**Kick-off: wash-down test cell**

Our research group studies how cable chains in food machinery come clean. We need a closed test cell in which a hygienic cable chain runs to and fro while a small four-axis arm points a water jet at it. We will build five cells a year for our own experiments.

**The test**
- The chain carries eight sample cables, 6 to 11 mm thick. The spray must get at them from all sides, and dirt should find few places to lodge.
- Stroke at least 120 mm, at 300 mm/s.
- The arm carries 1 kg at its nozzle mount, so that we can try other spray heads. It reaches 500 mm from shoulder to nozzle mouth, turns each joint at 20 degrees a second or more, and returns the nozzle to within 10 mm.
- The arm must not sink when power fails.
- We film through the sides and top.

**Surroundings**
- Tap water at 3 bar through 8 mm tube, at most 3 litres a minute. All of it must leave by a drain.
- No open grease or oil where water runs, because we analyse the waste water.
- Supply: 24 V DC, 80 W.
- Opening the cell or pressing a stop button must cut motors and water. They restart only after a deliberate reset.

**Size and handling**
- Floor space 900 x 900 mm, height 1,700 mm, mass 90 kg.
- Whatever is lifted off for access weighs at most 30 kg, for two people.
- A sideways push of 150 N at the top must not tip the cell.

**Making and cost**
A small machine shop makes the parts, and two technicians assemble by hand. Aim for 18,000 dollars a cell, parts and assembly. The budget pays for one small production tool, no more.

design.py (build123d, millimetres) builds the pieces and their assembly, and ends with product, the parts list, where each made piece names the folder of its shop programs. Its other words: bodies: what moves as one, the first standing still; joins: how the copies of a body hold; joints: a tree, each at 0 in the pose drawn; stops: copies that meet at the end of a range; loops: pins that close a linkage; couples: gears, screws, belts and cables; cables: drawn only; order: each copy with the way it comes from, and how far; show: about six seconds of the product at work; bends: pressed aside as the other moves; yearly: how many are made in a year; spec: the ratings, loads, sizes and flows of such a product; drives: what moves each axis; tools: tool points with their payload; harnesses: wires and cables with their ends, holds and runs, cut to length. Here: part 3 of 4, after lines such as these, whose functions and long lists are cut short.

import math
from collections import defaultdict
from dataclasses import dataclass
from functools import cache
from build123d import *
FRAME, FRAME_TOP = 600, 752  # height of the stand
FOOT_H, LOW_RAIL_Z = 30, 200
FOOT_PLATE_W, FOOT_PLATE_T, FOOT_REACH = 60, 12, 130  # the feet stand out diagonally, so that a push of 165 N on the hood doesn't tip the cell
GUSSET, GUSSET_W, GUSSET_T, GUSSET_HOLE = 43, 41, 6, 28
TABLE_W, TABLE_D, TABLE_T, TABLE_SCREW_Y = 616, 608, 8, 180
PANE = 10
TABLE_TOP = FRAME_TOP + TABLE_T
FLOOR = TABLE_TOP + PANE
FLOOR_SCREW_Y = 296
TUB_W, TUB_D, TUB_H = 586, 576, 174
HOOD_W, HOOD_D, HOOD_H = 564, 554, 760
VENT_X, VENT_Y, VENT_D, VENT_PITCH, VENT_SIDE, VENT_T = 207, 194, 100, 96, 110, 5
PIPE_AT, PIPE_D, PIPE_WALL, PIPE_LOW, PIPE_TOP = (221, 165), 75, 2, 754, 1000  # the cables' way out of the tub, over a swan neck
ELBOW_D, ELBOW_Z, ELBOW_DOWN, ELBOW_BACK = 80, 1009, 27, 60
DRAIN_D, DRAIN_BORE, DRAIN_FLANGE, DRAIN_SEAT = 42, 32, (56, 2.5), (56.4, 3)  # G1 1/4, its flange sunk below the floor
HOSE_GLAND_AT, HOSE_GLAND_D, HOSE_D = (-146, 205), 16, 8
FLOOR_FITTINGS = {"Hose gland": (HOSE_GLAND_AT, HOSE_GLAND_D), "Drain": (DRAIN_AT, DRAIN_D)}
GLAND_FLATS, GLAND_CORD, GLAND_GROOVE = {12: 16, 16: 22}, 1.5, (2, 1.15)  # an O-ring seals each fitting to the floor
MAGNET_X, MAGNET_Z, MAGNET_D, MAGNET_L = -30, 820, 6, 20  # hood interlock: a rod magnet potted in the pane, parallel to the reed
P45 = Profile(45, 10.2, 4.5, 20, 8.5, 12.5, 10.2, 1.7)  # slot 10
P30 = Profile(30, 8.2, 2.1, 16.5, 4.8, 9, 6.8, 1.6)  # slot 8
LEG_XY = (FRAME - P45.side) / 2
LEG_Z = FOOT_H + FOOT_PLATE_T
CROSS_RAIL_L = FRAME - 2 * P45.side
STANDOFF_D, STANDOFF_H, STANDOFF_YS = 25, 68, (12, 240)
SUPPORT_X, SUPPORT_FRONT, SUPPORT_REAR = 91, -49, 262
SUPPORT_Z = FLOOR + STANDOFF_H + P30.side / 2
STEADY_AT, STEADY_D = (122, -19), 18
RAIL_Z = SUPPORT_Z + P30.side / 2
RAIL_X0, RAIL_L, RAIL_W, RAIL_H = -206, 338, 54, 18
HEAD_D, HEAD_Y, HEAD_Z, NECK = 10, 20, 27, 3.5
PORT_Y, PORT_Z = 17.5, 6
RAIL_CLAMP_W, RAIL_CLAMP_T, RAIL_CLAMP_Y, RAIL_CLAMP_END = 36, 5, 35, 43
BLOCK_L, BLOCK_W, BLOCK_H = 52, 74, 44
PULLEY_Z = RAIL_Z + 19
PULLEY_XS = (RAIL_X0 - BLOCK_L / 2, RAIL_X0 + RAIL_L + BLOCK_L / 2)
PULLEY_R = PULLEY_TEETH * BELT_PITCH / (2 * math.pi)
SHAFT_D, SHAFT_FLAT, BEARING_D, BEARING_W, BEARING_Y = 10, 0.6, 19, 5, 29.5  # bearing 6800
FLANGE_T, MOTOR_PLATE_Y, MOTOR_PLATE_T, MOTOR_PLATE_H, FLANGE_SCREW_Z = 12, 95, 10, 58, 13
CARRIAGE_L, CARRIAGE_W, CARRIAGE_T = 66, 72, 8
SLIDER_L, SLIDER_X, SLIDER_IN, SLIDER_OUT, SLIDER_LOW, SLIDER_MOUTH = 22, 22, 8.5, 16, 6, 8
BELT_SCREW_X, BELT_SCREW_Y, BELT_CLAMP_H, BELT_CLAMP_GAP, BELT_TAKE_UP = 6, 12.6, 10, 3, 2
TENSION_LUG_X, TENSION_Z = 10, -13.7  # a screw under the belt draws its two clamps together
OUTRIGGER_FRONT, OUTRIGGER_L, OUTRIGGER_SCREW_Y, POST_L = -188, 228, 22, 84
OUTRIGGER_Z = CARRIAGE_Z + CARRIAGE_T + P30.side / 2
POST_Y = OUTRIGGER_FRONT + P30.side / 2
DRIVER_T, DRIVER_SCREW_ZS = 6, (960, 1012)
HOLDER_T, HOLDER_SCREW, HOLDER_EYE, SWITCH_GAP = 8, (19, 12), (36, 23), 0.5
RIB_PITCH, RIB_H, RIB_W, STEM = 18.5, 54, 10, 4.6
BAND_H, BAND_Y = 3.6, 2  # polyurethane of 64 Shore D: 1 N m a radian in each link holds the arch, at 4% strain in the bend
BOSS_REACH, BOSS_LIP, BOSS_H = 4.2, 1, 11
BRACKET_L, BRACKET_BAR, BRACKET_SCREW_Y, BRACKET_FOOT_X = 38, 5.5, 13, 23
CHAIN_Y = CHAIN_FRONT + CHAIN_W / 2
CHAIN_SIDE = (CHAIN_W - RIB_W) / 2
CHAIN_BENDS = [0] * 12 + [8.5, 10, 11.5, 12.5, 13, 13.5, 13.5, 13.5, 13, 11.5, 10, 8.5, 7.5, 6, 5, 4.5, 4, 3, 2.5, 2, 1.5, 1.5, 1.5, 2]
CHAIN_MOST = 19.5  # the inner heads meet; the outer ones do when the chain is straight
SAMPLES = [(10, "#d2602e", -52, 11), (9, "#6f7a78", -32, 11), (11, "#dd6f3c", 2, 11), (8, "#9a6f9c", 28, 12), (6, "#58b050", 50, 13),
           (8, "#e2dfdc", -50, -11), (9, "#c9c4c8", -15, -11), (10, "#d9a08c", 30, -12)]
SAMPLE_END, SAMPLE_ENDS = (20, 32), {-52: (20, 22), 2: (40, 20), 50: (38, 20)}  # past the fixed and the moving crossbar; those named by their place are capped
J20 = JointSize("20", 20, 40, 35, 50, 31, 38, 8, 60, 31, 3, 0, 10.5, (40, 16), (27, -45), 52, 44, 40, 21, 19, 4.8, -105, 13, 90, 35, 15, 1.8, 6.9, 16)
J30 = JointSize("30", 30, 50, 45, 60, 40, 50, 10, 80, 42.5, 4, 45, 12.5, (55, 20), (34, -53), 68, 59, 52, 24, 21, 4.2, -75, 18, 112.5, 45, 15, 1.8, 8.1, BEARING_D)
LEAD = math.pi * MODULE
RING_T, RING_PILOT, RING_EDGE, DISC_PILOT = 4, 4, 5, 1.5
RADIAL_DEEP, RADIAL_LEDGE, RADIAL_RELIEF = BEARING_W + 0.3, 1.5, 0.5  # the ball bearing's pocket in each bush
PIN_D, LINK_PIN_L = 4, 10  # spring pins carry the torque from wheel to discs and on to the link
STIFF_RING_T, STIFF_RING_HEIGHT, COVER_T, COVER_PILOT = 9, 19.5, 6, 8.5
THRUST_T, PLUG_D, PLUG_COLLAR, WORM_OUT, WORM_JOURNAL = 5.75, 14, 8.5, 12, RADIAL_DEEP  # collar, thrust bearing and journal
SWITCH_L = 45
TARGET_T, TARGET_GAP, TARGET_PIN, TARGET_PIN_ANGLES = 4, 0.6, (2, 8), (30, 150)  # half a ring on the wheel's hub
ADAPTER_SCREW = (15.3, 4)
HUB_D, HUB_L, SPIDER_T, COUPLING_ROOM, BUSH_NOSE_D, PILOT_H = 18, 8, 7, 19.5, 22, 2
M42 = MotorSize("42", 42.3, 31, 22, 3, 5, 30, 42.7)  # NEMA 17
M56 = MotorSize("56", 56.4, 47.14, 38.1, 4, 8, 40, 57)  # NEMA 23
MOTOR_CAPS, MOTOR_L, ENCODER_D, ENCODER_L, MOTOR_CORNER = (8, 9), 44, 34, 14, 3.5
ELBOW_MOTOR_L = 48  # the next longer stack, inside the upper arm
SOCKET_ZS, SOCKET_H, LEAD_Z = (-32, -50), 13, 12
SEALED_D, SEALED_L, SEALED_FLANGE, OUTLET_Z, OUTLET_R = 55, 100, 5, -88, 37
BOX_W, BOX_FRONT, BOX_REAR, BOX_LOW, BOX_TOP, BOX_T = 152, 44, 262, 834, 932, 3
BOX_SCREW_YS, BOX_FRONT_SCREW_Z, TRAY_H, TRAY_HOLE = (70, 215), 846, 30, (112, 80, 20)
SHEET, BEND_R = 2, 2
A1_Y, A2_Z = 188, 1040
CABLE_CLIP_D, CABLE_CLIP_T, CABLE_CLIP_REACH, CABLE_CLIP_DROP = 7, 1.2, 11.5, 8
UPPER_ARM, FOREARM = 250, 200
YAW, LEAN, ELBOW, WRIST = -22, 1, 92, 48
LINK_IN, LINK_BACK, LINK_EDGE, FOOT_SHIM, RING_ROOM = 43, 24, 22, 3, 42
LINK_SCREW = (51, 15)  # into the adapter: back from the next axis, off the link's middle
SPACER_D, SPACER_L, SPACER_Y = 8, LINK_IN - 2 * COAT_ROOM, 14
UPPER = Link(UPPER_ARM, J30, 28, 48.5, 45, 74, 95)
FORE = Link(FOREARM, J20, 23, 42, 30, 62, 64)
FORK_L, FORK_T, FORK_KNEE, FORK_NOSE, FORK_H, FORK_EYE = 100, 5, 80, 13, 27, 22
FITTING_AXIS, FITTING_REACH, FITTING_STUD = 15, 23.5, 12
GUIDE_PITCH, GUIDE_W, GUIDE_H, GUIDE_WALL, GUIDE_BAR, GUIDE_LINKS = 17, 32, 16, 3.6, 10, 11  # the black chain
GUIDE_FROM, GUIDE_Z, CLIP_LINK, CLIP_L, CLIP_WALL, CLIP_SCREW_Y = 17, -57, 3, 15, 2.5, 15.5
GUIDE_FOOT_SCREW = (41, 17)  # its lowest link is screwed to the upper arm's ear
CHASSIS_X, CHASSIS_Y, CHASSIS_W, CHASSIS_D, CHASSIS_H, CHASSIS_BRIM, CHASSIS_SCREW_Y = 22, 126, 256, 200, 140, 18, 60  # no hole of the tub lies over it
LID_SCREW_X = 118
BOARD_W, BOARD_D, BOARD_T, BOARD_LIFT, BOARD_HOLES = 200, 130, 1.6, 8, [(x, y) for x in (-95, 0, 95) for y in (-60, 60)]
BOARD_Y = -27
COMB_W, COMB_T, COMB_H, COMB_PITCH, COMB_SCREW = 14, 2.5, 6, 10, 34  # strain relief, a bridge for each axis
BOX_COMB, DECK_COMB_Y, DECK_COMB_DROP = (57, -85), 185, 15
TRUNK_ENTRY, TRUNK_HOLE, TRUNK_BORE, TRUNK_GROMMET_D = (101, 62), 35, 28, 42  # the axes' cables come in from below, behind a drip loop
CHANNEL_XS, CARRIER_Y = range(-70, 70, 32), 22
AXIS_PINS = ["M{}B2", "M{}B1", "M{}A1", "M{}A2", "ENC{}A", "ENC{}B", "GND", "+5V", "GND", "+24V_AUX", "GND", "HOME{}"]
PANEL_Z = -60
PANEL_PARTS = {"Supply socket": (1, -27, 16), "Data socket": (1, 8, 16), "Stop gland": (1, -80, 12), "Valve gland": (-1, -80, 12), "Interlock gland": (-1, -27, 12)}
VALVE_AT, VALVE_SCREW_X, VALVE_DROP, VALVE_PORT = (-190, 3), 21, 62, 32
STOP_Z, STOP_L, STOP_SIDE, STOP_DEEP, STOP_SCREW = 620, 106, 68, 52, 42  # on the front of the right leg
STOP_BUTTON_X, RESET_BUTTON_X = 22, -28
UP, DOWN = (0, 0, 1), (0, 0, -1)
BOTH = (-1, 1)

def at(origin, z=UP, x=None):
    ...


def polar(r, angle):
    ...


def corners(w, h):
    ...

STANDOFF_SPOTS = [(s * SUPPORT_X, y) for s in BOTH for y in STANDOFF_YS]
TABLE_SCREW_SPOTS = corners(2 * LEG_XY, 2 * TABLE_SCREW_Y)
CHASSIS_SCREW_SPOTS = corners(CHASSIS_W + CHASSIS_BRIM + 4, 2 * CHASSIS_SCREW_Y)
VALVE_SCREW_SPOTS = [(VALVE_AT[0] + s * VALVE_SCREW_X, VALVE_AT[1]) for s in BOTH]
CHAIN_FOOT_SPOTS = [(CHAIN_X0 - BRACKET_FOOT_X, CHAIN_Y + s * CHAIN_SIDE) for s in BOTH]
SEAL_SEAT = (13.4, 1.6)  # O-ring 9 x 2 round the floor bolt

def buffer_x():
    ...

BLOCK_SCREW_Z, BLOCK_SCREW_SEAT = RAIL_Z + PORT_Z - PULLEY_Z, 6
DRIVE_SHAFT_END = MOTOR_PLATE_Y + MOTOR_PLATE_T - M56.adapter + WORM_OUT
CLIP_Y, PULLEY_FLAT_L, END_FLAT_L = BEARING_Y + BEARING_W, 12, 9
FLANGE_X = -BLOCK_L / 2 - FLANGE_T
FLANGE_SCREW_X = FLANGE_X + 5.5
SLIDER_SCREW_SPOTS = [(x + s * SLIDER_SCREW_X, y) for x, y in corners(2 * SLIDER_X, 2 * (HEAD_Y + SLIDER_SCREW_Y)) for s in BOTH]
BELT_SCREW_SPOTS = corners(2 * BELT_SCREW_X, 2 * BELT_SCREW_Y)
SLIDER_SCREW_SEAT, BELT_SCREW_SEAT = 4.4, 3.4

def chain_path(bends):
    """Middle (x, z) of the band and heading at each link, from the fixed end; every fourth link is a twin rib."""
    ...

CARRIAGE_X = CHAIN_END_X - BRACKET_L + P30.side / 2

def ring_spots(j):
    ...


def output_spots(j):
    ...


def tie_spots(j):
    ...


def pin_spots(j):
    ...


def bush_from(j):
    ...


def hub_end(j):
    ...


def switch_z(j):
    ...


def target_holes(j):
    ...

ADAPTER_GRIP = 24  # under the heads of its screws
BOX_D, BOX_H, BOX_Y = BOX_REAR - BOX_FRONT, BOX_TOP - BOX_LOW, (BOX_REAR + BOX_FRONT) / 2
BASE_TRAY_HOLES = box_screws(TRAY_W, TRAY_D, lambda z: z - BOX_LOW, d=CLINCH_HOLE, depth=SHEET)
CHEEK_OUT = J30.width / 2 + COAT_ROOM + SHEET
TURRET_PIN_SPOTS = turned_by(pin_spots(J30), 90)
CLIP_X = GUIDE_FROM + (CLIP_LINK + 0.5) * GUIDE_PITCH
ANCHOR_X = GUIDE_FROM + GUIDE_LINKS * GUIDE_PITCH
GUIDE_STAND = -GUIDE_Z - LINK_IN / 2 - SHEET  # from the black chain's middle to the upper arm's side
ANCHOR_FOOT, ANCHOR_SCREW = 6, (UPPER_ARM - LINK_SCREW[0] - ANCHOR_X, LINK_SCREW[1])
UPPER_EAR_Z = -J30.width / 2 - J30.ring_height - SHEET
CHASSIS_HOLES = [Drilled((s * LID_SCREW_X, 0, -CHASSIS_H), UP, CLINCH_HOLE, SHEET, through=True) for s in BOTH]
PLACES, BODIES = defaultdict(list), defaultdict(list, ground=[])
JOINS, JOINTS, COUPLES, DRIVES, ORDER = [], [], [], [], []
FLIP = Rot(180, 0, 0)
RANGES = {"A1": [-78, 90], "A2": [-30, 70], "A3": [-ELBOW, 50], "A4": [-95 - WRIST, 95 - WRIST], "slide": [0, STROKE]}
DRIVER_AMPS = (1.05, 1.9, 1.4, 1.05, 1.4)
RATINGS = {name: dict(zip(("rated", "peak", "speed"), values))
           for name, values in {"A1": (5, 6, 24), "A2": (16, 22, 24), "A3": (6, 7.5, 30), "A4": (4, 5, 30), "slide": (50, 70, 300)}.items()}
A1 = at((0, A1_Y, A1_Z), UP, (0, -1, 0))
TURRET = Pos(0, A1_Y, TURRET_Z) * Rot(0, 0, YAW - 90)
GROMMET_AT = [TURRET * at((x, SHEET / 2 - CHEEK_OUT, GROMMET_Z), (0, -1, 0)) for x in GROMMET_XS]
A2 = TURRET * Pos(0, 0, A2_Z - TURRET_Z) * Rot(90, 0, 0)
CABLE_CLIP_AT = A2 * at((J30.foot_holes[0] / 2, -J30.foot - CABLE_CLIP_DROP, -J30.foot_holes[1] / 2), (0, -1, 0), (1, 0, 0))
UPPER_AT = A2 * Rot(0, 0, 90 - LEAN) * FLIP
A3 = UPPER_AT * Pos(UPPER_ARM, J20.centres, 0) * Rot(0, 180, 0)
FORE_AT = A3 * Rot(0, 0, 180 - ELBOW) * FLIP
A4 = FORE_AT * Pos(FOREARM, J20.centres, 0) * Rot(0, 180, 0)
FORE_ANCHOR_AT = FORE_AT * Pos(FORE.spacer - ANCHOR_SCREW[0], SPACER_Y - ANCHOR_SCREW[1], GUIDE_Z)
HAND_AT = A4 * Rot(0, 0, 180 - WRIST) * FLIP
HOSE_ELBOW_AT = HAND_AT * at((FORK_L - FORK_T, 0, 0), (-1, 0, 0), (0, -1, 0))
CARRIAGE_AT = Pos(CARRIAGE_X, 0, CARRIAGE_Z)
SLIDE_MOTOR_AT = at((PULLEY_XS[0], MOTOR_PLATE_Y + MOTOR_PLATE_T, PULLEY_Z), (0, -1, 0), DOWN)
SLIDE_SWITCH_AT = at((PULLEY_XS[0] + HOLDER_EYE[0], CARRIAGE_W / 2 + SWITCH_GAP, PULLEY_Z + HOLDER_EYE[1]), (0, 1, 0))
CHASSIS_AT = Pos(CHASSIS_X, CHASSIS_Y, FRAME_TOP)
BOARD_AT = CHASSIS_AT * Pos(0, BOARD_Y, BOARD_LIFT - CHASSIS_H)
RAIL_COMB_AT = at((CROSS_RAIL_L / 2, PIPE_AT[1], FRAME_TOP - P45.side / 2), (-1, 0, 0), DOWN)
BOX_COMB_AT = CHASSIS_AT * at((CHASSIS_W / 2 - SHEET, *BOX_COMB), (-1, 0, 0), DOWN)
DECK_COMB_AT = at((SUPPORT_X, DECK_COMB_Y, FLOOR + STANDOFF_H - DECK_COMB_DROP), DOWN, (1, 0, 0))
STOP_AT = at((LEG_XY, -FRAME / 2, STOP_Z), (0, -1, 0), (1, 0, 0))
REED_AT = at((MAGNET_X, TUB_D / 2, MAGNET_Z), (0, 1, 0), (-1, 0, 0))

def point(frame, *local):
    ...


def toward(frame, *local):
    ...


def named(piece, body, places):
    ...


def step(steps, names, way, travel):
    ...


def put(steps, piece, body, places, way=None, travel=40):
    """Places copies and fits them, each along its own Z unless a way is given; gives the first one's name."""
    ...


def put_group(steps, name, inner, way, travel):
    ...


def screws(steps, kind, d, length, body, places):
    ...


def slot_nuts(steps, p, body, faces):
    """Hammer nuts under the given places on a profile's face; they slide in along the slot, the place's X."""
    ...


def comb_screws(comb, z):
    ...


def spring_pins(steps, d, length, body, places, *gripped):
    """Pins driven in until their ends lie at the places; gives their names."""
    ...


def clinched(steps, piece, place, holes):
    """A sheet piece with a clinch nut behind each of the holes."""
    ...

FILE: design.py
def build_frame():
    top, under = FRAME_TOP - P45.side / 2, FRAME_TOP - P45.side
    for s in BOTH:
        side = []
        put(side, "Cross rail", "ground", at((s * LEG_XY, CROSS_RAIL_L / 2, LOW_RAIL_Z), (0, -1, 0), (1, 0, 0)))
        for k in BOTH:
            put(side, "Leg", "ground", at((s * LEG_XY, k * LEG_XY, LEG_Z), UP, (k, 0, 0)), (0, k, 0))
            screws(side, "Cap", 12, 55, "ground", at((s * LEG_XY, k * (FRAME / 2 - P45.slot_deep), LOW_RAIL_Z), (0, k, 0)))
            plate = at((s * LEG_XY, k * LEG_XY, FOOT_H), UP, (s, k, 0))
            put(side, "Foot plate", "ground", plate, DOWN)
            screws(side, "Cap", 12, 35, "ground", plate * FLIP)
            put(side, "Levelling foot", "ground", plate * Pos(FOOT_REACH, 0, -FOOT_H), DOWN)
            slot_nuts(side, P45, "ground", [STOP_AT * Rot(0, 0, 90) * Pos(n * STOP_SCREW, 0, 0) for n in BOTH] * ((s, k) == (1, -1)))
            slot_nuts(side, P45, "ground", [at((s * CROSS_RAIL_L / 2, k * LEG_XY, under - GUSSET_HOLE), (-s, 0, 0), UP)])
        put(side, "Side rail", "ground", at((s * LEG_XY, FRAME / 2, top), (0, -1, 0), (1, 0, 0)), UP)
        slot_nuts(side, P45, "ground", [at((s * LEG_XY, k * TABLE_SCREW_Y, FRAME_TOP), UP, (0, k, 0)) for k in BOTH])
        slot_nuts(side, P45, "ground", comb_screws(RAIL_COMB_AT, 0) * (s > 0))
        screws(side, "Cap", 12, 55, "ground", [Pos(s * LEG_XY, k * LEG_XY, FRAME_TOP - P45.slot_deep) for k in BOTH])
        put_group(ORDER, "right trestle" if s > 0 else "left trestle", side, (s, 0, 0), 60)
        for k in BOTH:
            if s < 0:
                put(ORDER, "Cross rail", "ground", at((-CROSS_RAIL_L / 2, k * LEG_XY, top), (1, 0, 0), (0, 1, 0)))
                slot_nuts(ORDER, P45, "ground", [at((n * (CROSS_RAIL_L / 2 - GUSSET_HOLE), k * LEG_XY, under), DOWN, (1, 0, 0)) for n in BOTH])
                ORDER[-2]["travel"] = CROSS_RAIL_L
            corner = at((s * CROSS_RAIL_L / 2, k * LEG_XY, under), (0, -s, 0), (-s, 0, 0))
            put(ORDER, "Gusset", "ground", corner, DOWN)
            screws(ORDER, "Cap", 6, 16, "ground", [corner * at((GUSSET_HOLE, GUSSET_T, 0), (0, 1, 0)), corner * at((GUSSET_T, GUSSET_HOLE, 0), (1, 0, 0))])
    put(ORDER, "Table", "ground", Pos(0, 0, FRAME_TOP))
    screws(ORDER, "Sunk", 6, 20, "ground", [Pos(x, y, TABLE_TOP - 0.08) for x, y in TABLE_SCREW_SPOTS])


def walls(steps, front, back, side, width, depth):
    """Four panes that stand on the tub's floor; a two-part acrylic cement fills the taper of their cut edges."""
    ends = [put(steps, back, "ground", at((0, depth / 2 - PANE, FLOOR), (0, 1, 0), (-1, 0, 0)), UP)]
    sides = [put(steps, side, "ground", at((s * (width / 2 - PANE), 0, FLOOR), (s, 0, 0), (0, s, 0)), (0, -1, 0)) for s in BOTH]
    ends += [put(steps, front, "ground", at((0, PANE - depth / 2, FLOOR), (0, -1, 0), (1, 0, 0)))]
    JOINS.extend([a, b, "glue"] for a in ends for b in sides)
    return ends + sides


def build_tub():
    tub = []
    floor = put(tub, "Tub floor", "ground", Pos(0, 0, TABLE_TOP))
    JOINS.extend([[wall, floor, "glue"] for wall in walls(tub, "Tub front", "Tub front", "Tub side", TUB_W, TUB_D)])
    for piece, (spot, thread) in FLOOR_FITTINGS.items():
        seat = FLOOR - DRAIN_SEAT[1] * (piece == "Drain")
        put(tub, f"O-ring {thread}", "ground", Pos(*spot, seat + GLAND_GROOVE[1] / 2))
        put(tub, piece, "ground", Pos(*spot, seat), travel=60)
        put(tub, f"Lock nut {thread}", "ground", Pos(*spot, TABLE_TOP) * FLIP, travel=60)
    put_group(ORDER, "tub", tub, UP, 60)
    screws(ORDER, "Button", 5, 16, "ground", [Pos(0, s * FLOOR_SCREW_Y, FLOOR) for s in BOTH])
    pipe = put(ORDER, "Pipe", "ground", Pos(*PIPE_AT, PIPE_LOW), travel=240)
    JOINS.extend([[pipe, floor, "glue"], [put(ORDER, "Pipe elbow", "ground", Pos(*PIPE_AT, ELBOW_Z)), pipe, "glue"]])

def build_hood():
    hood, top = [], FLOOR + HOOD_H
    panes = walls(hood, "Hood front", "Hood back", "Hood side", HOOD_W, HOOD_D)
    roof = put(hood, "Hood roof", "ground", Pos(0, 0, top - PANE))
    magnet = put(hood, "Magnet", "ground", at((MAGNET_X - MAGNET_L / 2, (HOOD_D - MAGNET_D) / 2 - 1, MAGNET_Z), (1, 0, 0)), (0, 1, 0))
    JOINS.extend([*([roof, wall, "glue"] for wall in panes), *([wall, "Tub floor-1", "rests"] for wall in panes), [magnet, panes[0], "glue"]])
    for s in BOTH:
        vent = Pos(s * VENT_X, VENT_Y, top)
        put(hood, "Vent mat", "ground", vent)
        put(hood, "Vent frame", "ground", vent)
        screws(hood, "Button", 4, 22, "ground", [vent * Pos(x, y, VENT_T) for x, y in corners(VENT_PITCH, VENT_PITCH)])
        put(hood, "Nut M4", "ground", [vent * Pos(x, y, -PANE) * FLIP for x, y in corners(VENT_PITCH, VENT_PITCH)])
    put_group(ORDER, "hood", hood, UP, 600)


def coupling_hub(steps, body, face, bore):
    """A jaw hub, flush with a shaft's end, and the set screw on the shaft's flat."""
    hub = put(steps, f"Coupling hub {bore}", body, face)
    screws(steps, "Set", 4, 4, body, face * at((bore / 2 - SHAFT_FLAT + 4, 0, -HUB_L / 2), (1, 0, 0)))
    return hub


def coupling(steps, body, end, bore):
    hub, spider = coupling_hub(steps, body, end, bore), put(steps, "Spider", body, end)
    JOINS.append([spider, hub, "press"])  # pushed between the jaws by hand
    return spider


def fit_motor(steps, name, cases, shaft, m, grip, length, body, rotor, place, end, spider):
    """A stepper with its hub, plugged into the spider at a shaft's end; gives its case and its shaft."""
    kit, face = [], end * Pos(0, 0, SPIDER_T) * Rot(0, 0, 90) * FLIP
    unit = [named(case, body, place)[0] for case in cases] + named(shaft, rotor, face * Pos(0, 0, WORM_OUT + SPIDER_T - m.adapter))
    step(kit, unit, UP, 20)
    JOINS.append([coupling_hub(kit, rotor, face, m.shaft), spider, "press"])
    put_group(steps, name + " motor", kit, toward(end), 40)
    screws(steps, "Cap", m.screw, length, body, [place * Pos(x, y, -grip) * FLIP for x, y in corners(m.pitch, m.pitch)])
    return [unit[0], unit[-1]]


# Cases, shaft, flange, and the grip and length of the screws
SQUARE_MOTOR = (["Motor caps", "Motor stack"], "Motor shaft", M42, MOTOR_L, 50)
ELBOW_MOTOR = (["Elbow motor caps", "Elbow motor stack"], "Elbow motor shaft", M42, ELBOW_MOTOR_L, 55)
BASE_MOTOR = (["Base motor"], "Base motor shaft", M42, MOTOR_L, 50)
SEALED_MOTOR = (["Sealed motor", "Sealed motor fittings"], "Sealed motor shaft", M56, SEALED_FLANGE, 14)


def motor_place(frame, j, m, leads):
    return frame * at((j.radius + m.adapter, -j.centres, 0), (-1, 0, 0), leads)


def switch_place(frame, j):
    return frame * at((j.cavity / 2, 0, switch_z(j)), (1, 0, 0))


MOTOR_AT = {"A1": motor_place(A1, J30, M42, (0, 1, 0)), "A2": motor_place(A2, J30, M56, (0, -1, 0)), "A3": motor_place(A3, J20, M42, (0, -1, 0)), "A4": motor_place(A4, J20, M42, UP)}


def build_joint(name, j, frame, angle, body, output, motor):
    """A worm joint; angle is that of the wheel from the motor's side. The target's edge passes the home switch within 30 degrees of this pose, clear of chain and hood."""
    steps, rotor, size, base = [], name + " worm", j.name, name == "A1"
    out = frame * Rot(0, 0, angle)
    line = frame * at((0, -j.centres, 0), (1, 0, 0), (0, 1, 0))
    spun = line * Rot(0, 0, -j.teeth * angle)
    housing = put(steps, f"Housing {size}", body, frame)
    far, near = line * Pos(0, 0, -bush_from(j)), line * Pos(0, 0, bush_from(j)) * FLIP

    def bush(piece, place, seat, travel):
        kit, bearing, ledge = [], "Small bearing" if j is J20 else "Bearing", seat * Pos(0, 0, -RADIAL_DEEP)
        carrier = put(kit, f"{piece} {size}", body, place)
        rings = named(f"{bearing} outer ring", body, ledge) + named(f"{bearing} inner ring", rotor, ledge)
        step(kit, rings, toward(seat), 10)
        put_group(steps, f"{name} {piece.lower()}", kit, toward(line), travel)
        JOINS.extend([[rings[0], carrier, "press"], [carrier, housing, "press"]])

    def thrust_bearing(seat):
        step(steps, named(f"Thrust race {size}", body, seat) + named(f"Thrust washer {size}", rotor, seat * Pos(0, 0, THRUST_T - 1)), toward(line), 90)

    bush("Plug bush", line * Pos(0, 0, -j.radius), far, 2 * j.radius + 5)
    thrust_bearing(far)
    geared = []
    wheel = put(geared, f"Wheel {size}", output, out)
    seat = out * Rot(0, 0, j.target) * Pos(0, 0, switch_z(j) - TARGET_T / 2)
    target = put(geared, f"Home target {size}", output, seat, toward(seat, 0, 1, 0))
    spring_pins(geared, *TARGET_PIN, output, [seat * at(h.at, h.along) * Pos(0, 0, 0.2) * FLIP for h in target_holes(j)], wheel, target)
    pins = spring_pins(geared, PIN_D, j.pin_length, output, [out * Pos(x, y, j.pin_length / 2) for x, y in pin_spots(j)], wheel)
    put_group(steps, name + " wheel", geared, toward(frame), 50)
    worm_name = put(steps, f"Worm {size}", rotor, spun, travel=95)
    steps[-1].update(lead=LEAD, at=point(line))
    thrust_bearing(near)
    bush("Worm bush", near * FLIP, near, 40)
    end = spun * Pos(0, 0, j.radius + WORM_OUT)
    spider = coupling(steps, rotor, end, j.shaft)
    adapter = line * Pos(0, 0, j.radius)
    put(steps, f"Adapter {motor[2].name}", body, adapter)
    screws(steps, "Cap", 3, 30, body, [adapter * Pos(x, y, ADAPTER_GRIP) for x, y in corners(*(2 * v for v in ADAPTER_SCREW))])
    by = fit_motor(steps, name, *motor, body, rotor, MOTOR_AT[name], end, spider)
    put(steps, "Home switch", body, switch_place(frame, j))
    put(steps, "Switch nut", body, frame * at((j.radius, 0, switch_z(j)), (1, 0, 0), UP))
    faces = [Pos(0, 0, j.width / 2), FLIP * Pos(0, 0, j.width / 2)]

    def ties(z):
        return [out * Pos(x, y, z) * Rot(0, 0, 30 + math.degrees(math.atan2(y, x))) for x, y in tie_spots(j)]

    def ring(piece, face, thick, length):
        fixed = put(steps, piece, body, frame * face)
        screws(steps, "Cap", 4, length, body, [frame * face * Pos(x, y, thick) for x, y in ring_spots(j)])
        if piece != "Joint cover":
            JOINS.append([put(steps, f"Ring liner {size}", body, frame * face * Pos(0, 0, thick)), fixed, "press"])

    def disc(piece, face):
        turning = put(steps, piece, output, out * face)
        JOINS.extend([pin, turning, "press"] for pin in pins)

    if base:
        put(steps, "Base box", body, at((0, BOX_Y, BOX_TOP), DOWN, (-1, 0, 0)), UP, BOX_H + 10)
        ring("Base ring", faces[0] * Pos(0, 0, BOX_T), STIFF_RING_T, 20)
        disc("Base disc", faces[0])
        screws(steps, "Cap", 4, 60, output, ties(j.width / 2 + STIFF_RING_HEIGHT - j.nut_pocket))
        put(steps, "Nut M4", output, [p * FLIP for p in ties(DISC_PILOT - hub_end(j))])
        ring("Joint cover", faces[1], COVER_T, 14)
    else:
        floor = j.width / 2 + j.ring_height - j.nut_pocket
        for face in faces:
            ring(f"Ring {size}", face, RING_T, 12)
            disc(f"Disc {size}", face)
        put(steps, "Nut M4", output, [p * FLIP for p in ties(-floor)])
        screws(steps, "Cap", 4, 50 if j is J20 else 65, output, ties(floor))
    way = 1 if base else -1
    JOINTS.append({"name": name, "type": "hinge", "on": body, "moves": output, "at": point(frame), "axis": toward(frame, 0, 0, way), "range": RANGES[name]})
    JOINTS.append({"name": rotor, "type": "hinge", "on": body, "moves": rotor, "at": point(line), "axis": toward(line)})
    COUPLES.append({"follows": rotor, "drive": name, "ratio": -way * j.teeth, "between": [worm_name, wheel]})
    DRIVES.append({"joint": name, "by": by, **RATINGS[name]})
    return steps


def link_screws(steps, link, body, frame, j, grip, length):
    """Two pins on the cables' side clock the link on the disc before its screws are tightened."""
    face = j.width / 2 + j.ring_height + grip
    disc = min(enumerate(PLACES[f"Disc {j.name}"], 1), key=lambda copy: (copy[1].position - (frame * Pos(0, 0, -face)).position).length)[0]
    spring_pins(steps, PIN_D, LINK_PIN_L, body, [frame * at((x, y, -face), DOWN) for x, y in pin_spots(j)], f"{link}-1", f"Disc {j.name}-{disc}")
    screws(steps, "Button", 5, length, body, [frame * at((x, y, s * face), (0, 0, s)) for s in BOTH for x, y in output_spots(j)])


def build_link(steps, piece, link, body, frame, joint_steps):
    """A folded link on the joint that it carries, then on the discs of the joint before it."""
    back, side = toward(frame, 0, -1, 0), LINK_IN / 2 + SHEET
    foot = frame * at((link.length, J20.centres - J20.foot, 0), (0, -1, 0), (1, 0, 0))
    put(joint_steps, "Foot shim", body, foot)
    put(joint_steps, piece, body, frame, back, 60)
    screws(joint_steps, "Button", 4, 14, body, [foot * Pos(x, y, FOOT_SHIM + SHEET) for x, y in corners(*J20.foot_holes)])
    put(joint_steps, "Spacer", body, frame * Pos(link.spacer, SPACER_Y, -SPACER_L / 2), toward(frame, 0, 1, 0))
    for s in BOTH:
        spots = [(link.spacer, SPACER_Y)] * (link is UPPER or s > 0) + [(link.length - LINK_SCREW[0], LINK_SCREW[1])] * (link is FORE or s > 0)
        screws(joint_steps, "Button", 4, 10, body, [frame * at((x, y, s * side), (0, 0, s)) for x, y in spots])
    put_group(steps, body, joint_steps, toward(frame, 1, 0, 0), 90)
    link_screws(steps, piece, body, frame, link.joint, SHEET, 12)


def build_guide(steps):
    # The black chain is a duct along the upper arm: foot, clip and anchor hold its links straight, and the lines cross the joints in loops
    guide, along, back = [], toward(UPPER_AT, 1, 0, 0), toward(UPPER_AT, -1, 0, 0)
    links = [put(guide, "Guide link", "upper arm", UPPER_AT * Pos(GUIDE_FROM + k * GUIDE_PITCH, 0, GUIDE_Z), along, 20) for k in range(1, GUIDE_LINKS)]
    links += [put(guide, "Guide anchor", "upper arm", UPPER_AT * Pos(ANCHOR_X, 0, GUIDE_Z), along, 20)]
    put(guide, "Guide clip", "upper arm", UPPER_AT * Pos(CLIP_X, 0, GUIDE_Z), back, CLIP_X)
    links.insert(0, put(guide, "Guide foot", "upper arm", UPPER_AT * Pos(GUIDE_FROM, 0, GUIDE_Z), back, 40))
    JOINS.extend([b, a, "snap"] for a, b in zip(links, links[1:]))
    put_group(steps, "black chain", guide, toward(UPPER_AT, *DOWN), 30)
    put(steps, "Nut M4", "upper arm", UPPER_AT * at((*GUIDE_FOOT_SCREW, UPPER_EAR_Z + SHEET), UP, (1, 0, 0)), toward(UPPER_AT, 0, 1, 0), 60)
    screws(steps, "Button", 4, 10, "upper arm", UPPER_AT * at((*GUIDE_FOOT_SCREW, GUIDE_Z + GUIDE_W / 2), DOWN))
    put(steps, "Guide anchor", "forearm", FORE_ANCHOR_AT, toward(FORE_AT, *DOWN))
    screws(steps, "Button", 4, 16, "forearm", FORE_ANCHOR_AT * at((*ANCHOR_SCREW, GUIDE_STAND - ANCHOR_FOOT), DOWN))
    spots = [(CLIP_X, CLIP_SCREW_Y), (UPPER_ARM - LINK_SCREW[0], LINK_SCREW[1])]
    screws(steps, "Button", 4, 16, "upper arm", [UPPER_AT * at((*spots[1], -LINK_IN / 2 - SHEET - ANCHOR_FOOT), DOWN)])
    screws(steps, "Button", 4, 14, "upper arm", [UPPER_AT * at((*spots[0], -LINK_IN / 2 - SHEET - ANCHOR_FOOT), DOWN)])
    put(steps, "Locking nut", "upper arm", UPPER_AT * Pos(*spots[0], -LINK_IN / 2), travel=10)


def build_arm():
    arm = build_joint("A1", J30, A1, YAW + 90, "ground", "turret", BASE_MOTOR)
    tray = []
    sheet = clinched(tray, "Base tray", Pos(0, BOX_Y, BOX_LOW), BASE_TRAY_HOLES)
    JOINS.append([put(tray, "Tray edging", "ground", Pos(0, A1_Y + 8, BOX_LOW + SHEET / 2), travel=10), sheet, "snap"])
    put_group(arm, "tray", tray, DOWN, 40)
    screws(arm, "Black", 4, 8, "ground", at((0, BOX_FRONT, BOX_FRONT_SCREW_Z), (0, -1, 0)))
    put(arm, "Shoulder bracket", "turret", TURRET)
    spring_pins(arm, PIN_D, LINK_PIN_L, "turret", [TURRET * Pos(x, y, SHEET) for x, y in TURRET_PIN_SPOTS], "Shoulder bracket-1", "Base disc-1")
    JOINS.extend([[put(arm, "Grommet", "turret", place, travel=10), "Shoulder bracket-1", "snap"] for place in GROMMET_AT])
    screws(arm, "Button", 5, 12, "turret", [TURRET * Pos(x, y, SHEET) for x, y in output_spots(J30)])
    shoulder = build_joint("A2", J30, A2, 90 - LEAN, "turret", "upper arm", SEALED_MOTOR)
    put(shoulder, "Clip sleeve", "turret", CABLE_CLIP_AT * Pos(0, 0, -CABLE_CLIP_DROP))
    put(shoulder, "Cable clip", "turret", CABLE_CLIP_AT)
    screws(shoulder, "Cap", 4, 20, "turret", CABLE_CLIP_AT * Pos(0, 0, 2 * CABLE_CLIP_T))
    put_group(arm, "shoulder", shoulder, UP, 40)
    screws(arm, "Black", 4, 10, "turret", [A2 * at((k * J30.side_hole[0], J30.side_hole[1], s * CHEEK_OUT), (0, 0, s)) for k in BOTH for s in BOTH])
    build_link(arm, "Upper arm", UPPER, "upper arm", UPPER_AT, build_joint("A3", J20, A3, 180 - ELBOW, "upper arm", "forearm", ELBOW_MOTOR))
    build_link(arm, "Forearm", FORE, "forearm", FORE_AT, build_joint("A4", J20, A4, 180 - WRIST, "forearm", "hand", SQUARE_MOTOR))
    build_guide(arm)
    hand = []
    put(hand, "Fork", "hand", HAND_AT)
    collar = HOSE_ELBOW_AT * at((FITTING_REACH - 3, 0, FITTING_AXIS), (1, 0, 0))
    step(hand, named("Hose elbow", "hand", HOSE_ELBOW_AT) + named("Hose elbow collar", "hand", collar), toward(HOSE_ELBOW_AT), 15)
    put(hand, "Nozzle", "hand", HAND_AT * at((FORK_L, 0, 0), (1, 0, 0)))
    put_group(arm, "hand", hand, toward(HAND_AT, 1, 0, 0), 70)
    link_screws(arm, "Fork", "hand", HAND_AT, J20, FORK_T, 16)
    return arm


def build_end_block(steps, s):
    """An end block with its pulley, shaft and bearings; s is -1 at the driven end."""
    body, inner = "drive pulley" if s < 0 else "idler", []
    centre = (PULLEY_XS[s > 0], 0, PULLEY_Z)
    frame, axis = at(centre, UP, (-s, 0, 0)), at(centre, (0, 1, 0), (-s, 0, 0))
    housing = put(inner, "End block", "ground", frame)
    put(inner, "Pulley", body, axis, (-s, 0, 0), 50)
    shaft = put(inner, "Drive shaft" if s < 0 else "Idler shaft", body, axis, travel=80)
    screws(inner, "Set", 4, 6, body, axis * at((SHAFT_D / 2 - SHAFT_FLAT + 6, 0, 0), (1, 0, 0)))
    for side in (axis, axis * FLIP):
        rings = named("Bearing outer ring", "ground", side * Pos(0, 0, BEARING_Y)) + named("Bearing inner ring", body, side * Pos(0, 0, BEARING_Y))
        step(inner, rings, toward(side), 60)
        JOINS.extend([[rings[0], housing, "press"], [rings[1], shaft, "press"]])
        JOINS.append([put(inner, "Circlip", body, side * Pos(0, 0, CLIP_Y), travel=50), shaft, "snap"])
    put_group(steps, body + " block", inner, (s, 0, 0), 30)
    if s < 0:
        put(steps, "Motor flange", "ground", frame, (s, 0, 0))
    back = BLOCK_SCREW_SEAT + (FLANGE_X if s < 0 else -BLOCK_L / 2)
    screws(steps, "Cap", 5, 70 if s < 0 else 60, "ground", [frame * at((back, k * PORT_Y, BLOCK_SCREW_Z), (-1, 0, 0)) for k in BOTH])
    put(steps, "Switch holder", "ground", at((centre[0], BLOCK_W / 2 + HOLDER_T * (s < 0), PULLEY_Z), (0, s, 0), (-s, 0, 0)), (0, 1, 0))
    screws(steps, "Button", 4, 16, "ground", [axis * Pos(HOLDER_SCREW[0], k * HOLDER_SCREW[1], BLOCK_W / 2 + HOLDER_T) for k in BOTH])
    JOINTS.append({"name": body, "type": "hinge", "on": "ground", "moves": body, "at": centre, "axis": [0, 1, 0]})
    return axis


def build_slide():
    slide = []
    put(slide, "Rail", "ground", at((RAIL_X0, 0, RAIL_Z), (1, 0, 0), (0, 1, 0)))
    for x, y in corners(2 * SLIDER_X, 2 * HEAD_Y)[::-1]:
        s, slider = y / HEAD_Y, []
        place = at((CARRIAGE_X + x, y, RAIL_Z + HEAD_Z), (s, 0, 0), (0, s, 0))
        housing = put(slider, "Bearing housing", "carriage", place)
        JOINS.append([put(slider, "Fixed liner" if s < 0 else "Floating liner", "carriage", place), housing, "snap"])
        put_group(slide, housing + " lined", slider, (-1, 0, 0), 90)
    tensioner = []
    for place in (CARRIAGE_AT, CARRIAGE_AT * Rot(0, 0, 180)):
        clamp = put(tensioner, "Belt clamp", "carriage", place)
        for s in BOTH:  # knurled inserts, melted in
            JOINS.append([put(tensioner, "Insert M3", "carriage", place * Pos(BELT_SCREW_X, s * BELT_SCREW_Y, 0)), clamp, "press"])
    screws(tensioner, "Cap", 4, 25, "carriage", CARRIAGE_AT * at((TENSION_LUG_X, 0, TENSION_Z), (1, 0, 0)))
    put(tensioner, "Locking nut", "carriage", CARRIAGE_AT * at((-TENSION_LUG_X, 0, TENSION_Z), (-1, 0, 0), (0, 1, 0)))
    put_group(slide, "belt tensioner", tensioner, UP, 40)
    axis = build_end_block(slide, -1)
    build_end_block(slide, 1)
    slide.append({"put": named("Belt", "ground", at((sum(PULLEY_XS) / 2, 0, PULLEY_Z), (0, -1, 0), (1, 0, 0))), "in_place": "threaded"})
    put(slide, "Carriage plate", "carriage", CARRIAGE_AT)
    screws(slide, "Cap", 3, 10, "carriage", [CARRIAGE_AT * Pos(x, y, CARRIAGE_T - BELT_SCREW_SEAT) for x, y in BELT_SCREW_SPOTS])
    screws(slide, "Cap", 4, 12, "carriage", [CARRIAGE_AT * Pos(x, y, CARRIAGE_T - SLIDER_SCREW_SEAT) for x, y in SLIDER_SCREW_SPOTS if abs(x) < SLIDER_X])
    screws(slide, "Cap", 4, 16, "carriage", [CARRIAGE_AT * Pos(x, y, CARRIAGE_T) for x, y in SLIDER_SCREW_SPOTS if abs(x) > SLIDER_X])
    put(slide, "Buffer", "ground", Pos(buffer_x(), HEAD_Y, RAIL_Z + HEAD_Z + HEAD_D / 2))
    put(slide, "Home switch", "ground", SLIDE_SWITCH_AT)
    put(slide, "Switch nut", "ground", SLIDE_SWITCH_AT * Pos(0, 0, (BLOCK_W - CARRIAGE_W) / 2 - SWITCH_GAP + HOLDER_T), travel=45)
    end = axis * Pos(0, 0, DRIVE_SHAFT_END)
    spider = coupling(slide, "drive pulley", end, SHAFT_D)
    put(slide, "Motor plate", "ground", axis * Pos(0, 0, MOTOR_PLATE_Y))
    screws(slide, "Cap", 4, 20, "ground", [axis * Pos(FLANGE_SCREW_X, k * FLANGE_SCREW_Z, MOTOR_PLATE_Y + MOTOR_PLATE_T) for k in BOTH])
    by = fit_motor(slide, "slide", *SEALED_MOTOR, "ground", "drive pulley", SLIDE_MOTOR_AT, end, spider)
    JOINTS.append({"name": "slide", "type": "slide", "on": "ground", "moves": "carriage", "at": [CARRIAGE_X, 0, PULLEY_Z + PULLEY_R], "axis": [1, 0, 0], "range": RANGES["slide"]})
    COUPLES.append({"follows": "drive pulley", "drive": "slide", "ratio": 1 / math.radians(PULLEY_R), "between": ["Pulley-1", clamp], "belt": "Belt-1"})
    COUPLES.append({"follows": "idler", "drive": "drive pulley", "between": ["Pulley-2", "Pulley-1"], "belt": "Belt-1"})
    DRIVES.append({"joint": "slide", "by": by, **RATINGS["slide"]})
    return slide


def build_driver():
    driver, top, left = [], OUTRIGGER_Z + P30.side / 2, CARRIAGE_X - P30.side / 2
    put(driver, "Outrigger", "carriage", at((CARRIAGE_X, OUTRIGGER_FRONT + OUTRIGGER_L, OUTRIGGER_Z), (0, -1, 0), (1, 0, 0)))
    put(driver, "Post", "carriage", Pos(CARRIAGE_X, POST_Y, top))
    screws(driver, "Cap", 8, 40, "carriage", Pos(CARRIAGE_X, POST_Y, top - P30.side + P30.slot_deep) * FLIP)
    faces = [at((left, POST_Y, z), (-1, 0, 0), UP) for z in DRIVER_SCREW_ZS]
    slot_nuts(driver, P30, "carriage", faces)
    put(driver, "Driver plate", "carriage", at((left - DRIVER_T, 0, 0), (1, 0, 0), (0, 1, 0)), (-1, 0, 0))
    screws(driver, "Button", 5, 12, "carriage", [face * Pos(0, 0, DRIVER_T) for face in faces])
    ORDER.extend([{"group": "driver", "steps": driver}, {"put": ["@driver"], "path": [[0, 0, 20], [-36, 0, 0], [0, 0, 200]]}])
    screws(ORDER, "Cap", 6, 30, "carriage", [Pos(CARRIAGE_X, s * OUTRIGGER_SCREW_Y, top - P30.slot_deep) for s in BOTH])
    bolts = [CHAIN_LINKS[-1] * at((BRACKET_L, y, z), (1, 0, 0)) for y, z in corners(2 * BRACKET_SCREW_Y, 2 * CHAIN_SIDE)]
    screws(ORDER, "Button", 4, 18, "carriage", [bolt * Pos(0, 0, DRIVER_T) for bolt in bolts])
    put(ORDER, "Locking nut", "carriage", [bolt * Pos(0, 0, -BRACKET_BAR) * FLIP for bolt in bolts], travel=8)


def build_deck():
    deck = build_arm()
    for s in BOTH:
        beam, x = [], s * SUPPORT_X
        put(beam, "Support", "ground", at((x, SUPPORT_REAR, SUPPORT_Z), (0, -1, 0), (1, 0, 0)))
        slot_nuts(beam, P30, "ground", [at((x, k * RAIL_CLAMP_Y, RAIL_Z), UP, (0, k, 0)) for k in BOTH])
        if s > 0:
            slot_nuts(beam, P30, "ground", comb_screws(DECK_COMB_AT, -DECK_COMB_DROP))
            put(beam, "Comb sleeve", "ground", comb_screws(DECK_COMB_AT, -DECK_COMB_DROP))
            put(beam, "Tie comb", "ground", DECK_COMB_AT)
            screws(beam, "Button", 5, 25, "ground", comb_screws(DECK_COMB_AT, COMB_T))
        put(beam, "Standoff", "ground", [Pos(x, y, FLOOR) for y in STANDOFF_YS], DOWN)
        screws(beam, "Cap", 6, 30, "ground", [Pos(x, y, RAIL_Z - P30.slot_deep) for y in STANDOFF_YS])
        put_group(deck, "right support" if s > 0 else "left support", beam, (s, 0, 0), 30)
        screws(deck, "Cap", 4, 30, "ground", [at((x + s * (P30.side / 2 - P30.slot_deep), y, SUPPORT_Z), (s, 0, 0)) for y in BOX_SCREW_YS])
    put_group(deck, "slide", build_slide(), (0, -1, 0), 260)
    for x, y in corners(2 * SUPPORT_X, 2 * RAIL_CLAMP_Y):
        k = y / RAIL_CLAMP_Y
        deck.append({"put": named("Rail clamp", "ground", at((x, 0, RAIL_Z), UP, (k, 0, 0))), "path": [[5 * x / SUPPORT_X, 0, 0], [0, 4 * k, 0], [0, 0, 80]]})
        screws(deck, "Button", 5, 12, "ground", Pos(x, y, RAIL_Z + RAIL_CLAMP_T))
    feet = [*STANDOFF_SPOTS, STEADY_AT]
    put(ORDER, "O-ring", "ground", [Pos(x, y, FLOOR + SEAL_SEAT[1] / 2) for x, y in feet])
    put(ORDER, "Steady", "ground", Pos(*STEADY_AT, FLOOR))
    put_group(ORDER, "deck", deck, UP, 200)
    screws(ORDER, "Cap", 8, 30, "ground", [Pos(x, y, FRAME_TOP) * FLIP for x, y in feet])


def link_place(x, z, heading):
    return at((x, CHAIN_Y, z), (0, -1, 0), (1, 0, 0)) * Rot(0, 0, heading) * Pos(0, -BAND_Y, 0)


CHAIN_LINKS = [link_place(*link) for link in chain_path(CHAIN_BENDS)]
RESTING_LINKS = CHAIN_BENDS.count(0) + 1  # they lie on the floor through the whole stroke and count as one with it
CHAIN_BODIES = [*["ground"] * RESTING_LINKS, *(f"chain {k}" for k in range(RESTING_LINKS, len(CHAIN_BENDS))), "carriage"]
BAND_AT = [link * Pos(-RIB_PITCH / (2 if k % 4 else 1), BAND_Y, 0) for k, link in enumerate(CHAIN_LINKS)]


def build_chain():
    """Wetted band links and ribs are pushed into each other from the side, from the floor bolts round to the driver plate."""
    before, last, front = [], len(CHAIN_BENDS), (0, -1, 0)
    for k, (link, body) in enumerate(zip(CHAIN_LINKS, CHAIN_BODIES)):
        sides, bend = [link * Pos(0, 0, s * CHAIN_SIDE) for s in BOTH], CHAIN_BENDS[k - 1]
        chord = BAND_AT[k] * Rot(0, 0, -bend / 2) * Pos(0, polar(RIB_PITCH / 2 - BOSS_REACH, bend / 2)[1], 0)
        bands = named("Band link", body, [chord * Pos(0, 0, s * CHAIN_SIDE) for s in BOTH if k])
        if k:
            step(ORDER, bands, front, RIB_W + 1)
        if k % 4:
            ribs = named("Chain rib", body, sides)
            step(ORDER, ribs, front, RIB_W + 1)
        else:
            cage, piece = [], {0: "Fixed bracket", last: "Moving bracket"}.get(k, "Twin rib")
            ribs = [put(cage, piece, body, sides[0])]
            bars = [put(cage, "Crossbar", body, link * Rot(0, 0, turn)) for turn in (0, 180)]
            ribs += [put(cage, piece, body, sides[1])]
            JOINS.extend([bar, side, "snap"] for bar in bars for side in ribs)
            put_group(ORDER, f"cage {k // 4 + 1}", cage, front, RIB_W + 1)
        JOINS.extend([a, b, "snap"] for a, b in zip(bands, ribs))
        JOINS.extend([a, b, "snap"] for a, b in zip(bands, before) if body == "ground" or a == bands[1] and k < last)
        before = ribs
        if body.startswith("chain"):
            JOINTS.append({"name": body, "type": "hinge", "on": CHAIN_BODIES[k - 1], "moves": body, "at": point(BAND_AT[k]), "axis": front,
                           "range": [-bend, CHAIN_MOST - bend], "flexes": bands[1]})
    put(ORDER, "Bonded seal", "ground", [Pos(x, y, TABLE_TOP) * FLIP for x, y in CHAIN_FOOT_SPOTS])
    screws(ORDER, "Cap", 4, 22, "ground", [Pos(x, y, TABLE_TOP - 1) * FLIP for x, y in CHAIN_FOOT_SPOTS])
    for x, y in CHAIN_FOOT_SPOTS:
        ORDER.append({"put": named("Locking nut", "ground", Pos(x, y, FLOOR + BRACKET_BAR)), "path": [[0, 0, 8], [0, CHAIN_Y - y, 0], [0, 0, 200]]})


def sample_ends(across, inward):
    """Where a sample cable ends in the two brackets, with Z out of its end."""
    fixed, moving = SAMPLE_ENDS.get(across, SAMPLE_END)
    return [CHAIN_LINKS[0] * at((-fixed, inward, -across), (-1, 0, 0)), CHAIN_LINKS[-1] * at((moving, inward, -across), (1, 0, 0))]


def build_samples():
    for d, _, across, inward in SAMPLES:
        for link, body, end, cage in zip(CHAIN_LINKS[::len(CHAIN_BENDS)], ("ground", "carriage"), sample_ends(across, inward), (0, len(CHAIN_BENDS) // 4)):
            tie = named("Cable tie", body, link * Pos(0, 0, -across) * Rot(0, 0, 180 * (inward < 0)) * Rot(0, 45 if across < 0 else -135, 0))
            ORDER.append({"put": tie, "in_place": "tied"})
            JOINS.append([tie[0], f"Crossbar-{2 * cage + 1 + (inward < 0)}", "tie"])
            if across in SAMPLE_ENDS:
                put(ORDER, f"End cap {d}", body, end, travel=1)


def panel_place(piece):
    s, y, _ = PANEL_PARTS[piece]
    return CHASSIS_AT * at((s * CHASSIS_W / 2, y, PANEL_Z), (s, 0, 0), (0, 1, 0))

def build_controls():
    box = []
    chassis = clinched(box, "Control chassis", CHASSIS_AT, CHASSIS_HOLES)
    for x, y in BOARD_HOLES:
        JOINS.append([put(box, "Board standoff", "ground", CHASSIS_AT * Pos(x, y + BOARD_Y, -CHASSIS_H), DOWN), chassis, "press"])
    soldered = []
    board = put(soldered, "Control board", "ground", BOARD_AT)
    JOINS.append([put(soldered, "Shoulder driver", "ground", BOARD_AT * Pos(CHANNEL_XS[1], CARRIER_Y, BOARD_T)), board, "solder"])
    put_group(box, "board", soldered, UP, CHASSIS_H)
    screws(box, "Cap", 3, 6, "ground", [BOARD_AT * Pos(x, y, BOARD_T) for x, y in BOARD_HOLES])
    for piece, (_, _, thread) in PANEL_PARTS.items():
        put(box, piece if "socket" in piece else "Panel gland", "ground", panel_place(piece))
        put(box, f"Lock nut {thread}", "ground", panel_place(piece) * Pos(0, 0, -SHEET) * FLIP, travel=15)
    JOINS.append([put(box, "Trunk grommet", "ground", CHASSIS_AT * Pos(*TRUNK_ENTRY, SHEET / 2 - CHASSIS_H), DOWN, 10), chassis, "snap"])
    put(box, "Tie comb", "ground", BOX_COMB_AT)
    screws(box, "Cap", 6, 12, "ground", comb_screws(BOX_COMB_AT, COMB_T))
    put(box, "Nut M6", "ground", [place * FLIP for place in comb_screws(BOX_COMB_AT, -SHEET)])
    put(ORDER, "Tie comb", "ground", RAIL_COMB_AT)
    screws(ORDER, "Cap", 6, 12, "ground", comb_screws(RAIL_COMB_AT, COMB_T))
    put_group(ORDER, "controls", box, DOWN, 40)
    put(ORDER, "Button screw M4x8", "ground", [CHASSIS_AT * Pos(x, y, -SHEET) * FLIP for x, y in CHASSIS_SCREW_SPOTS], travel=CHASSIS_H + 10)
    put(ORDER, "Valve", "ground", Pos(*VALVE_AT, FRAME_TOP), DOWN)
    screws(ORDER, "Button", 4, 8, "ground", [Pos(x, y, FRAME_TOP - 2) * FLIP for x, y in VALVE_SCREW_SPOTS])
    buttons = [named(piece, "ground", STOP_AT * Pos(x, 0, STOP_DEEP))[0] for piece, x in (("Stop button", STOP_BUTTON_X), ("Reset button", RESET_BUTTON_X))]
    step(ORDER, named("Stop station", "ground", STOP_AT) + buttons, toward(STOP_AT), 30)
    screws(ORDER, "Cap", 6, 16, "ground", [STOP_AT * Pos(0, s * STOP_SCREW, GUSSET_T) for s in BOTH])
    JOINS.append([put(ORDER, "Reed switch", "ground", REED_AT), "Tub front-1", "glue"])
    put(ORDER, "Control lid", "ground", CHASSIS_AT, DOWN, CHASSIS_H + 10)
    screws(ORDER, "Button", 4, 8, "ground", [CHASSIS_AT * Pos(s * LID_SCREW_X, 0, -CHASSIS_H - SHEET) * FLIP for s in BOTH])


def copies(piece, shape):
    return [shape.moved(place) for place in PLACES[piece]]


for build in (build_frame, build_tub, build_chain, build_samples, build_deck, build_driver, build_controls, build_hood):
    build()


# Wiring
# +24V_IN   24 V, 2.9 A at full load, from an outside supply through the Supply socket and J6; fuse F1, 5 A
# +24V_AUX  behind fuse F2, 1 A: home switches, converter and stop loop
# LOOP      +24V_AUX through the stop button (J8) and the hood's reed switch (J9), 0.28 A
# COIL      LOOP through the reset button (J8), then through K1's own contact: relay K1, the gate of Q2, and the valve (J10, switched by Q1)
# VMOT      +24 V behind relay K1 and soft-start switch Q2, either of which cuts it, 2.4 A: the five drivers
# +5V       from converter U2, 0.5 A: controller, bus (J7, Data socket) and encoders
# Base, shoulder, elbow, wrist and slide: drivers A1 to A5 and plugs J1 to J5, each with a motor, an encoder and a switch cable.
# The shoulder's driver has a heat sink; the others bear their currents without. There are no brakes: the worms lock themselves.
# The deck is wired on the bench. Its cables leave the tub through the pipe with their plugs on, so none pierces the floor.

GLAND_GRIP, GUIDE_LANE, FOOT_TIE_X, BUNDLE_R = 17, 8.4, 5, 3.7
IN_THE_GUIDE = ["low tie", (GUIDE_LINKS + 0.5) * GUIDE_PITCH - FOOT_TIE_X, "top tie"]
HOSE_LOOP = [(0, 0, -20), (1, -3, 30), (3, -27, 52), (20, -70, 47), (49, -85, 25), (73, -62, 5)]  # through the wrist and over the fork
COMBS = [("deck", DECK_COMB_AT, "Rail clamp-4"), ("box", BOX_COMB_AT, "@controls"), ("rail", RAIL_COMB_AT, "@controls")]
DRIP_LOOP = [(125, 194, 612), (135, 190, 545), (185, 180, 515), (238, 168, 560)]
SWAN_NECK = [(225, 155, 850), (221, 150, 975), (221, 198, 1020), (221, 245, 975), (215, 240, 880), (160, 220, 818)]


def end_on(copy, by, frame, local, out, **more):
    return {"on": copy, "by": by, "at": point(frame, *local), "out": toward(frame, *out), **more}


def hold(frame, local, along, **how):
    return {"at": point(frame, *local), "along": toward(frame, *along), **how}


def plug(ref, **more):
    return {"board": "Control board-1", "ref": ref, **more}


def panel_gland(name):
    return hold(panel_place(name), (0, 0, GLAND_GRIP), UP, by=f"Panel gland-{[part for part in PANEL_PARTS if 'gland' in part].index(name) + 1}")


def axis_cables(k, encoder):
    def cable(kind, d, to, pins, theirs, colours, load):
        return {"kind": kind, "d": d, "from": f"J{k}", "to": to,
                "cores": [[AXIS_PINS[pin - 1].format(k), str(pin), other, colour, load] for pin, other, colour in zip(pins, theirs, colours.split())]}

    return [cable("4x0.25 robot cable", 4, "motor", (3, 4, 2, 1), "1234", "brown white blue black", DRIVER_AMPS[k - 1]),
            cable("4x0.08 screened robot cable", 3.2, encoder, (8, 5, 7, 6), "5678" if encoder == "motor" else "1234", "brown white blue black", 0.03),
            cable("3x0.14 robot cable", 3, "home", (10, 11, 12), "134", "brown blue black", 0.02)]


def axis_harness(name, k, tail, ends, holds, runs):
    """The cables of one axis; from the board to the deck they lie beside those of the others, tied to three combs."""
    lane = k % 5 - 2
    ties = {spot: hold(place, (0, -lane * COMB_PITCH, COMB_H + BUNDLE_R), (1, 0, 0), tie=f"Tie comb-{copy}", after=after) for copy, (spot, place, after) in enumerate(COMBS, 1)}
    drip, neck = ([point(Pos(BOTH[lane % 2] * BUNDLE_R, lane * BUNDLE_R), *p) for p in way] for way in (DRIP_LOOP, SWAN_NECK))
    return {"name": name, "after": "Rail clamp-4", "ends": {f"J{k}": plug(f"J{k}", keyed="numbered sleeves", fitted_in_place=True, after="@controls"), **ends}, "holds": {**ties, **holds},
            "runs": [{"via": [f"J{k}", tail, "box", 450, *drip, "rail", 670, *neck, "deck"], "cover": "ties"}, *runs],
            "cables": axis_cables(k, "encoder" if "encoder" in ends else "motor")}


def home_plug(k, place, **more):
    return end_on(f"Home switch-{k}", "M8 3", place, (0, 0, SWITCH_L), UP, keyed="cut to length", **more)


def up_the_arm(lane):
    """The grommet in the shoulder bracket and the ties at both ends of the black chain; lane 1 lies next to the arm."""
    z = GUIDE_Z + lane * GUIDE_LANE
    return {"cheek": hold(GROMMET_AT[lane + 1], (0, 0, 0), UP, by=f"Grommet-{lane + 2}"),
            "low tie": hold(UPPER_AT, (GUIDE_FROM + FOOT_TIE_X, 0, z), (1, 0, 0), tie="Guide foot-1"),
            "top tie": hold(UPPER_AT, (ANCHOR_X + GUIDE_PITCH / 2, 0, z), (1, 0, 0), tie="Guide anchor-1")}


def over_the_elbow(lane):
    return {**up_the_arm(lane), "fore tie": hold(FORE_ANCHOR_AT, (GUIDE_PITCH / 2, 0, (lane - 0.5) * GUIDE_LANE), (1, 0, 0), tie="Guide anchor-2")}


def base_socket(k, **more):
    return end_on("Base motor-1", "M12 4", MOTOR_AT["A1"], (M42.side / 2 + SOCKET_H, 0, SOCKET_ZS[k]), (1, 0, 0), exit=DOWN, after="Switch nut-1", **more)


def sealed_leads(copy, place):
    return end_on(f"Sealed motor fittings-{copy}", "lead", place, (OUTLET_R, 0, OUTLET_Z + 14), UP)


def square_leads(stack, place):
    return end_on(f"{stack}-1", "lead", place, (M42.side / 2, 0, -LEAD_Z), (1, 0, 0))


def unit_lead(name, ref, nets, amps, end, gland, run, **holds):
    return {"name": name, "after": "Reed switch-1", "ends": {ref: plug(ref, fitted_in_place=True), "unit": end}, "holds": {"gland": panel_gland(gland), **holds}, "runs": [[ref, *run, "unit"]],
            "cables": [{"kind": f"{len(nets)}x0.22 cable", "d": 4, "from": ref, "to": "unit",
                        "cores": [[net, pin, pin, colour, amps] for net, pin, colour in zip(nets, "1234", ("brown", "blue", "white", "black"))]}]}


HARNESSES = [
    axis_harness("Base", 1, 250,
                 {"motor": base_socket(0, keyed="male"), "encoder": base_socket(1, keyed="female"), "home": home_plug(1, switch_place(A1, J30), exit=(1, 0, 0), after="Switch nut-1")},
                 {"fork": {"at": [28, 172, 850], "along": [0, -1, 0]}},
                 [["deck", 100, "fork", 140, [24, 110, 844], "motor"], ["fork", 158, [30, 100, 844], "encoder"], ["fork", 135, [62, 130, 872], "home"]]),
    axis_harness("Shoulder", 2, 215, {"motor": sealed_leads(1, MOTOR_AT["A2"]), "home": home_plug(2, switch_place(A2, J30))},
                 {"clip": hold(CABLE_CLIP_AT, (0, CABLE_CLIP_REACH, CABLE_CLIP_D / 2 + CABLE_CLIP_T), (1, 0, 0), by="Cable clip-1")},
                 [["deck", 230, point(TURRET, 4, 7, -50), point(TURRET, 5, 7, 0), "clip", 139, point(TURRET, 110, 0, 6), "motor"],
                  ["clip", 204, point(TURRET, 120, 42, 45), point(TURRET, 132, 22, 86), "home"]]),
    axis_harness("Elbow", 3, 180, {"motor": square_leads("Elbow motor stack", MOTOR_AT["A3"]), "home": home_plug(3, switch_place(A3, J20))}, up_the_arm(-1),
                 [["deck", 222, point(TURRET, -8, 2, -50), "cheek", 135, *IN_THE_GUIDE, 185, point(UPPER_AT, 250, -25, GUIDE_Z - GUIDE_LANE), point(UPPER_AT, 200, -55, -20), "motor"],
                  ["top tie", 200, point(UPPER_AT, 232, 18, GUIDE_Z - GUIDE_LANE), point(UPPER_AT, 190, 32, -52), point(UPPER_AT, 128, 34, -14), "home"]]),
    axis_harness("Wrist", 4, 150, {"motor": square_leads("Motor stack", MOTOR_AT["A4"]), "home": home_plug(4, switch_place(A4, J20))}, over_the_elbow(1),
                 [["deck", 235, point(TURRET, 7, -4, -50), "cheek", 125, *IN_THE_GUIDE, 180, point(UPPER_AT, 272, 46, GUIDE_Z + GUIDE_LANE), "fore tie", 62, "motor"],
                  ["fore tie", 140, point(FORE_AT, 112, 22, -46), point(FORE_AT, 78, 38, -14), "home"]]),
    axis_harness("Slide", 5, 125, {"motor": sealed_leads(2, SLIDE_MOTOR_AT), "home": home_plug(5, SLIDE_SWITCH_AT)}, {"fork": {"at": [-130, 110, 803], "along": [-1, 0, 0]}},
                 [["deck", 270, [30, 170, 806], [-35, 115, 810], "fork", 160, [-205, 125, 818], "motor"], ["fork", 160, [-190, 135, 850], "home"]]),
    {"name": "Hose", "after": "@controls",
     "ends": {"valve": end_on("Valve-1", "fitting", Pos(*VALVE_AT, FRAME_TOP), (0, VALVE_PORT, -VALVE_DROP), (0, 1, 0), after="Reed switch-1"),
              "nozzle": end_on("Hose elbow collar-1", "fitting", HOSE_ELBOW_AT, (FITTING_REACH, 0, FITTING_AXIS), (1, 0, 0))},
     "holds": {"gland": hold(Pos(*HOSE_GLAND_AT, FLOOR), (0, 0, GLAND_GRIP), UP, by="Hose gland-1"), **over_the_elbow(0)},
     "runs": [["valve", 230, "gland", 345, [-100, 200, 824], [-40, 192, 812], point(TURRET, -2, -6, -50), "cheek", 130, *IN_THE_GUIDE,
               180, point(UPPER_AT, 272, 46, GUIDE_Z), "fore tie", 400, point(FORE_AT, 165, 22, -56), *(point(HAND_AT, *p) for p in HOSE_LOOP), "nozzle"]],
     "cables": [{"kind": "PU hose, blue", "d": HOSE_D, "from": "valve", "to": "nozzle"}]},
    {"name": "Supply", "after": "@controls",
     "ends": {"J6": plug("J6"), "socket": end_on("Supply socket-1", "lead", panel_place("Supply socket"), (0, 0, -10), DOWN)},
     "runs": [["socket", 95, "J6"]],
     "wires": [["+24V_IN", "socket.1", "J6.1", "0.75 mm2 brown", 2.9], ["GND", "socket.3", "J6.2", "0.75 mm2 blue", 2.9]]},
    {"name": "Bus", "after": "@controls",
     "ends": {"J7": plug("J7"), "socket": end_on("Data socket-1", "lead", panel_place("Data socket"), (0, 0, -10), DOWN)},
     "runs": [{"via": ["socket", 90, "J7"], "cover": "twisted"}],
     "wires": [["BUS_A", "socket.2", "J7.1", "AWG24 white", 0.05], ["BUS_B", "socket.4", "J7.2", "AWG24 black", 0.05], ["GND", "socket.3", "J7.3", "AWG24 blue", 0.05]]},
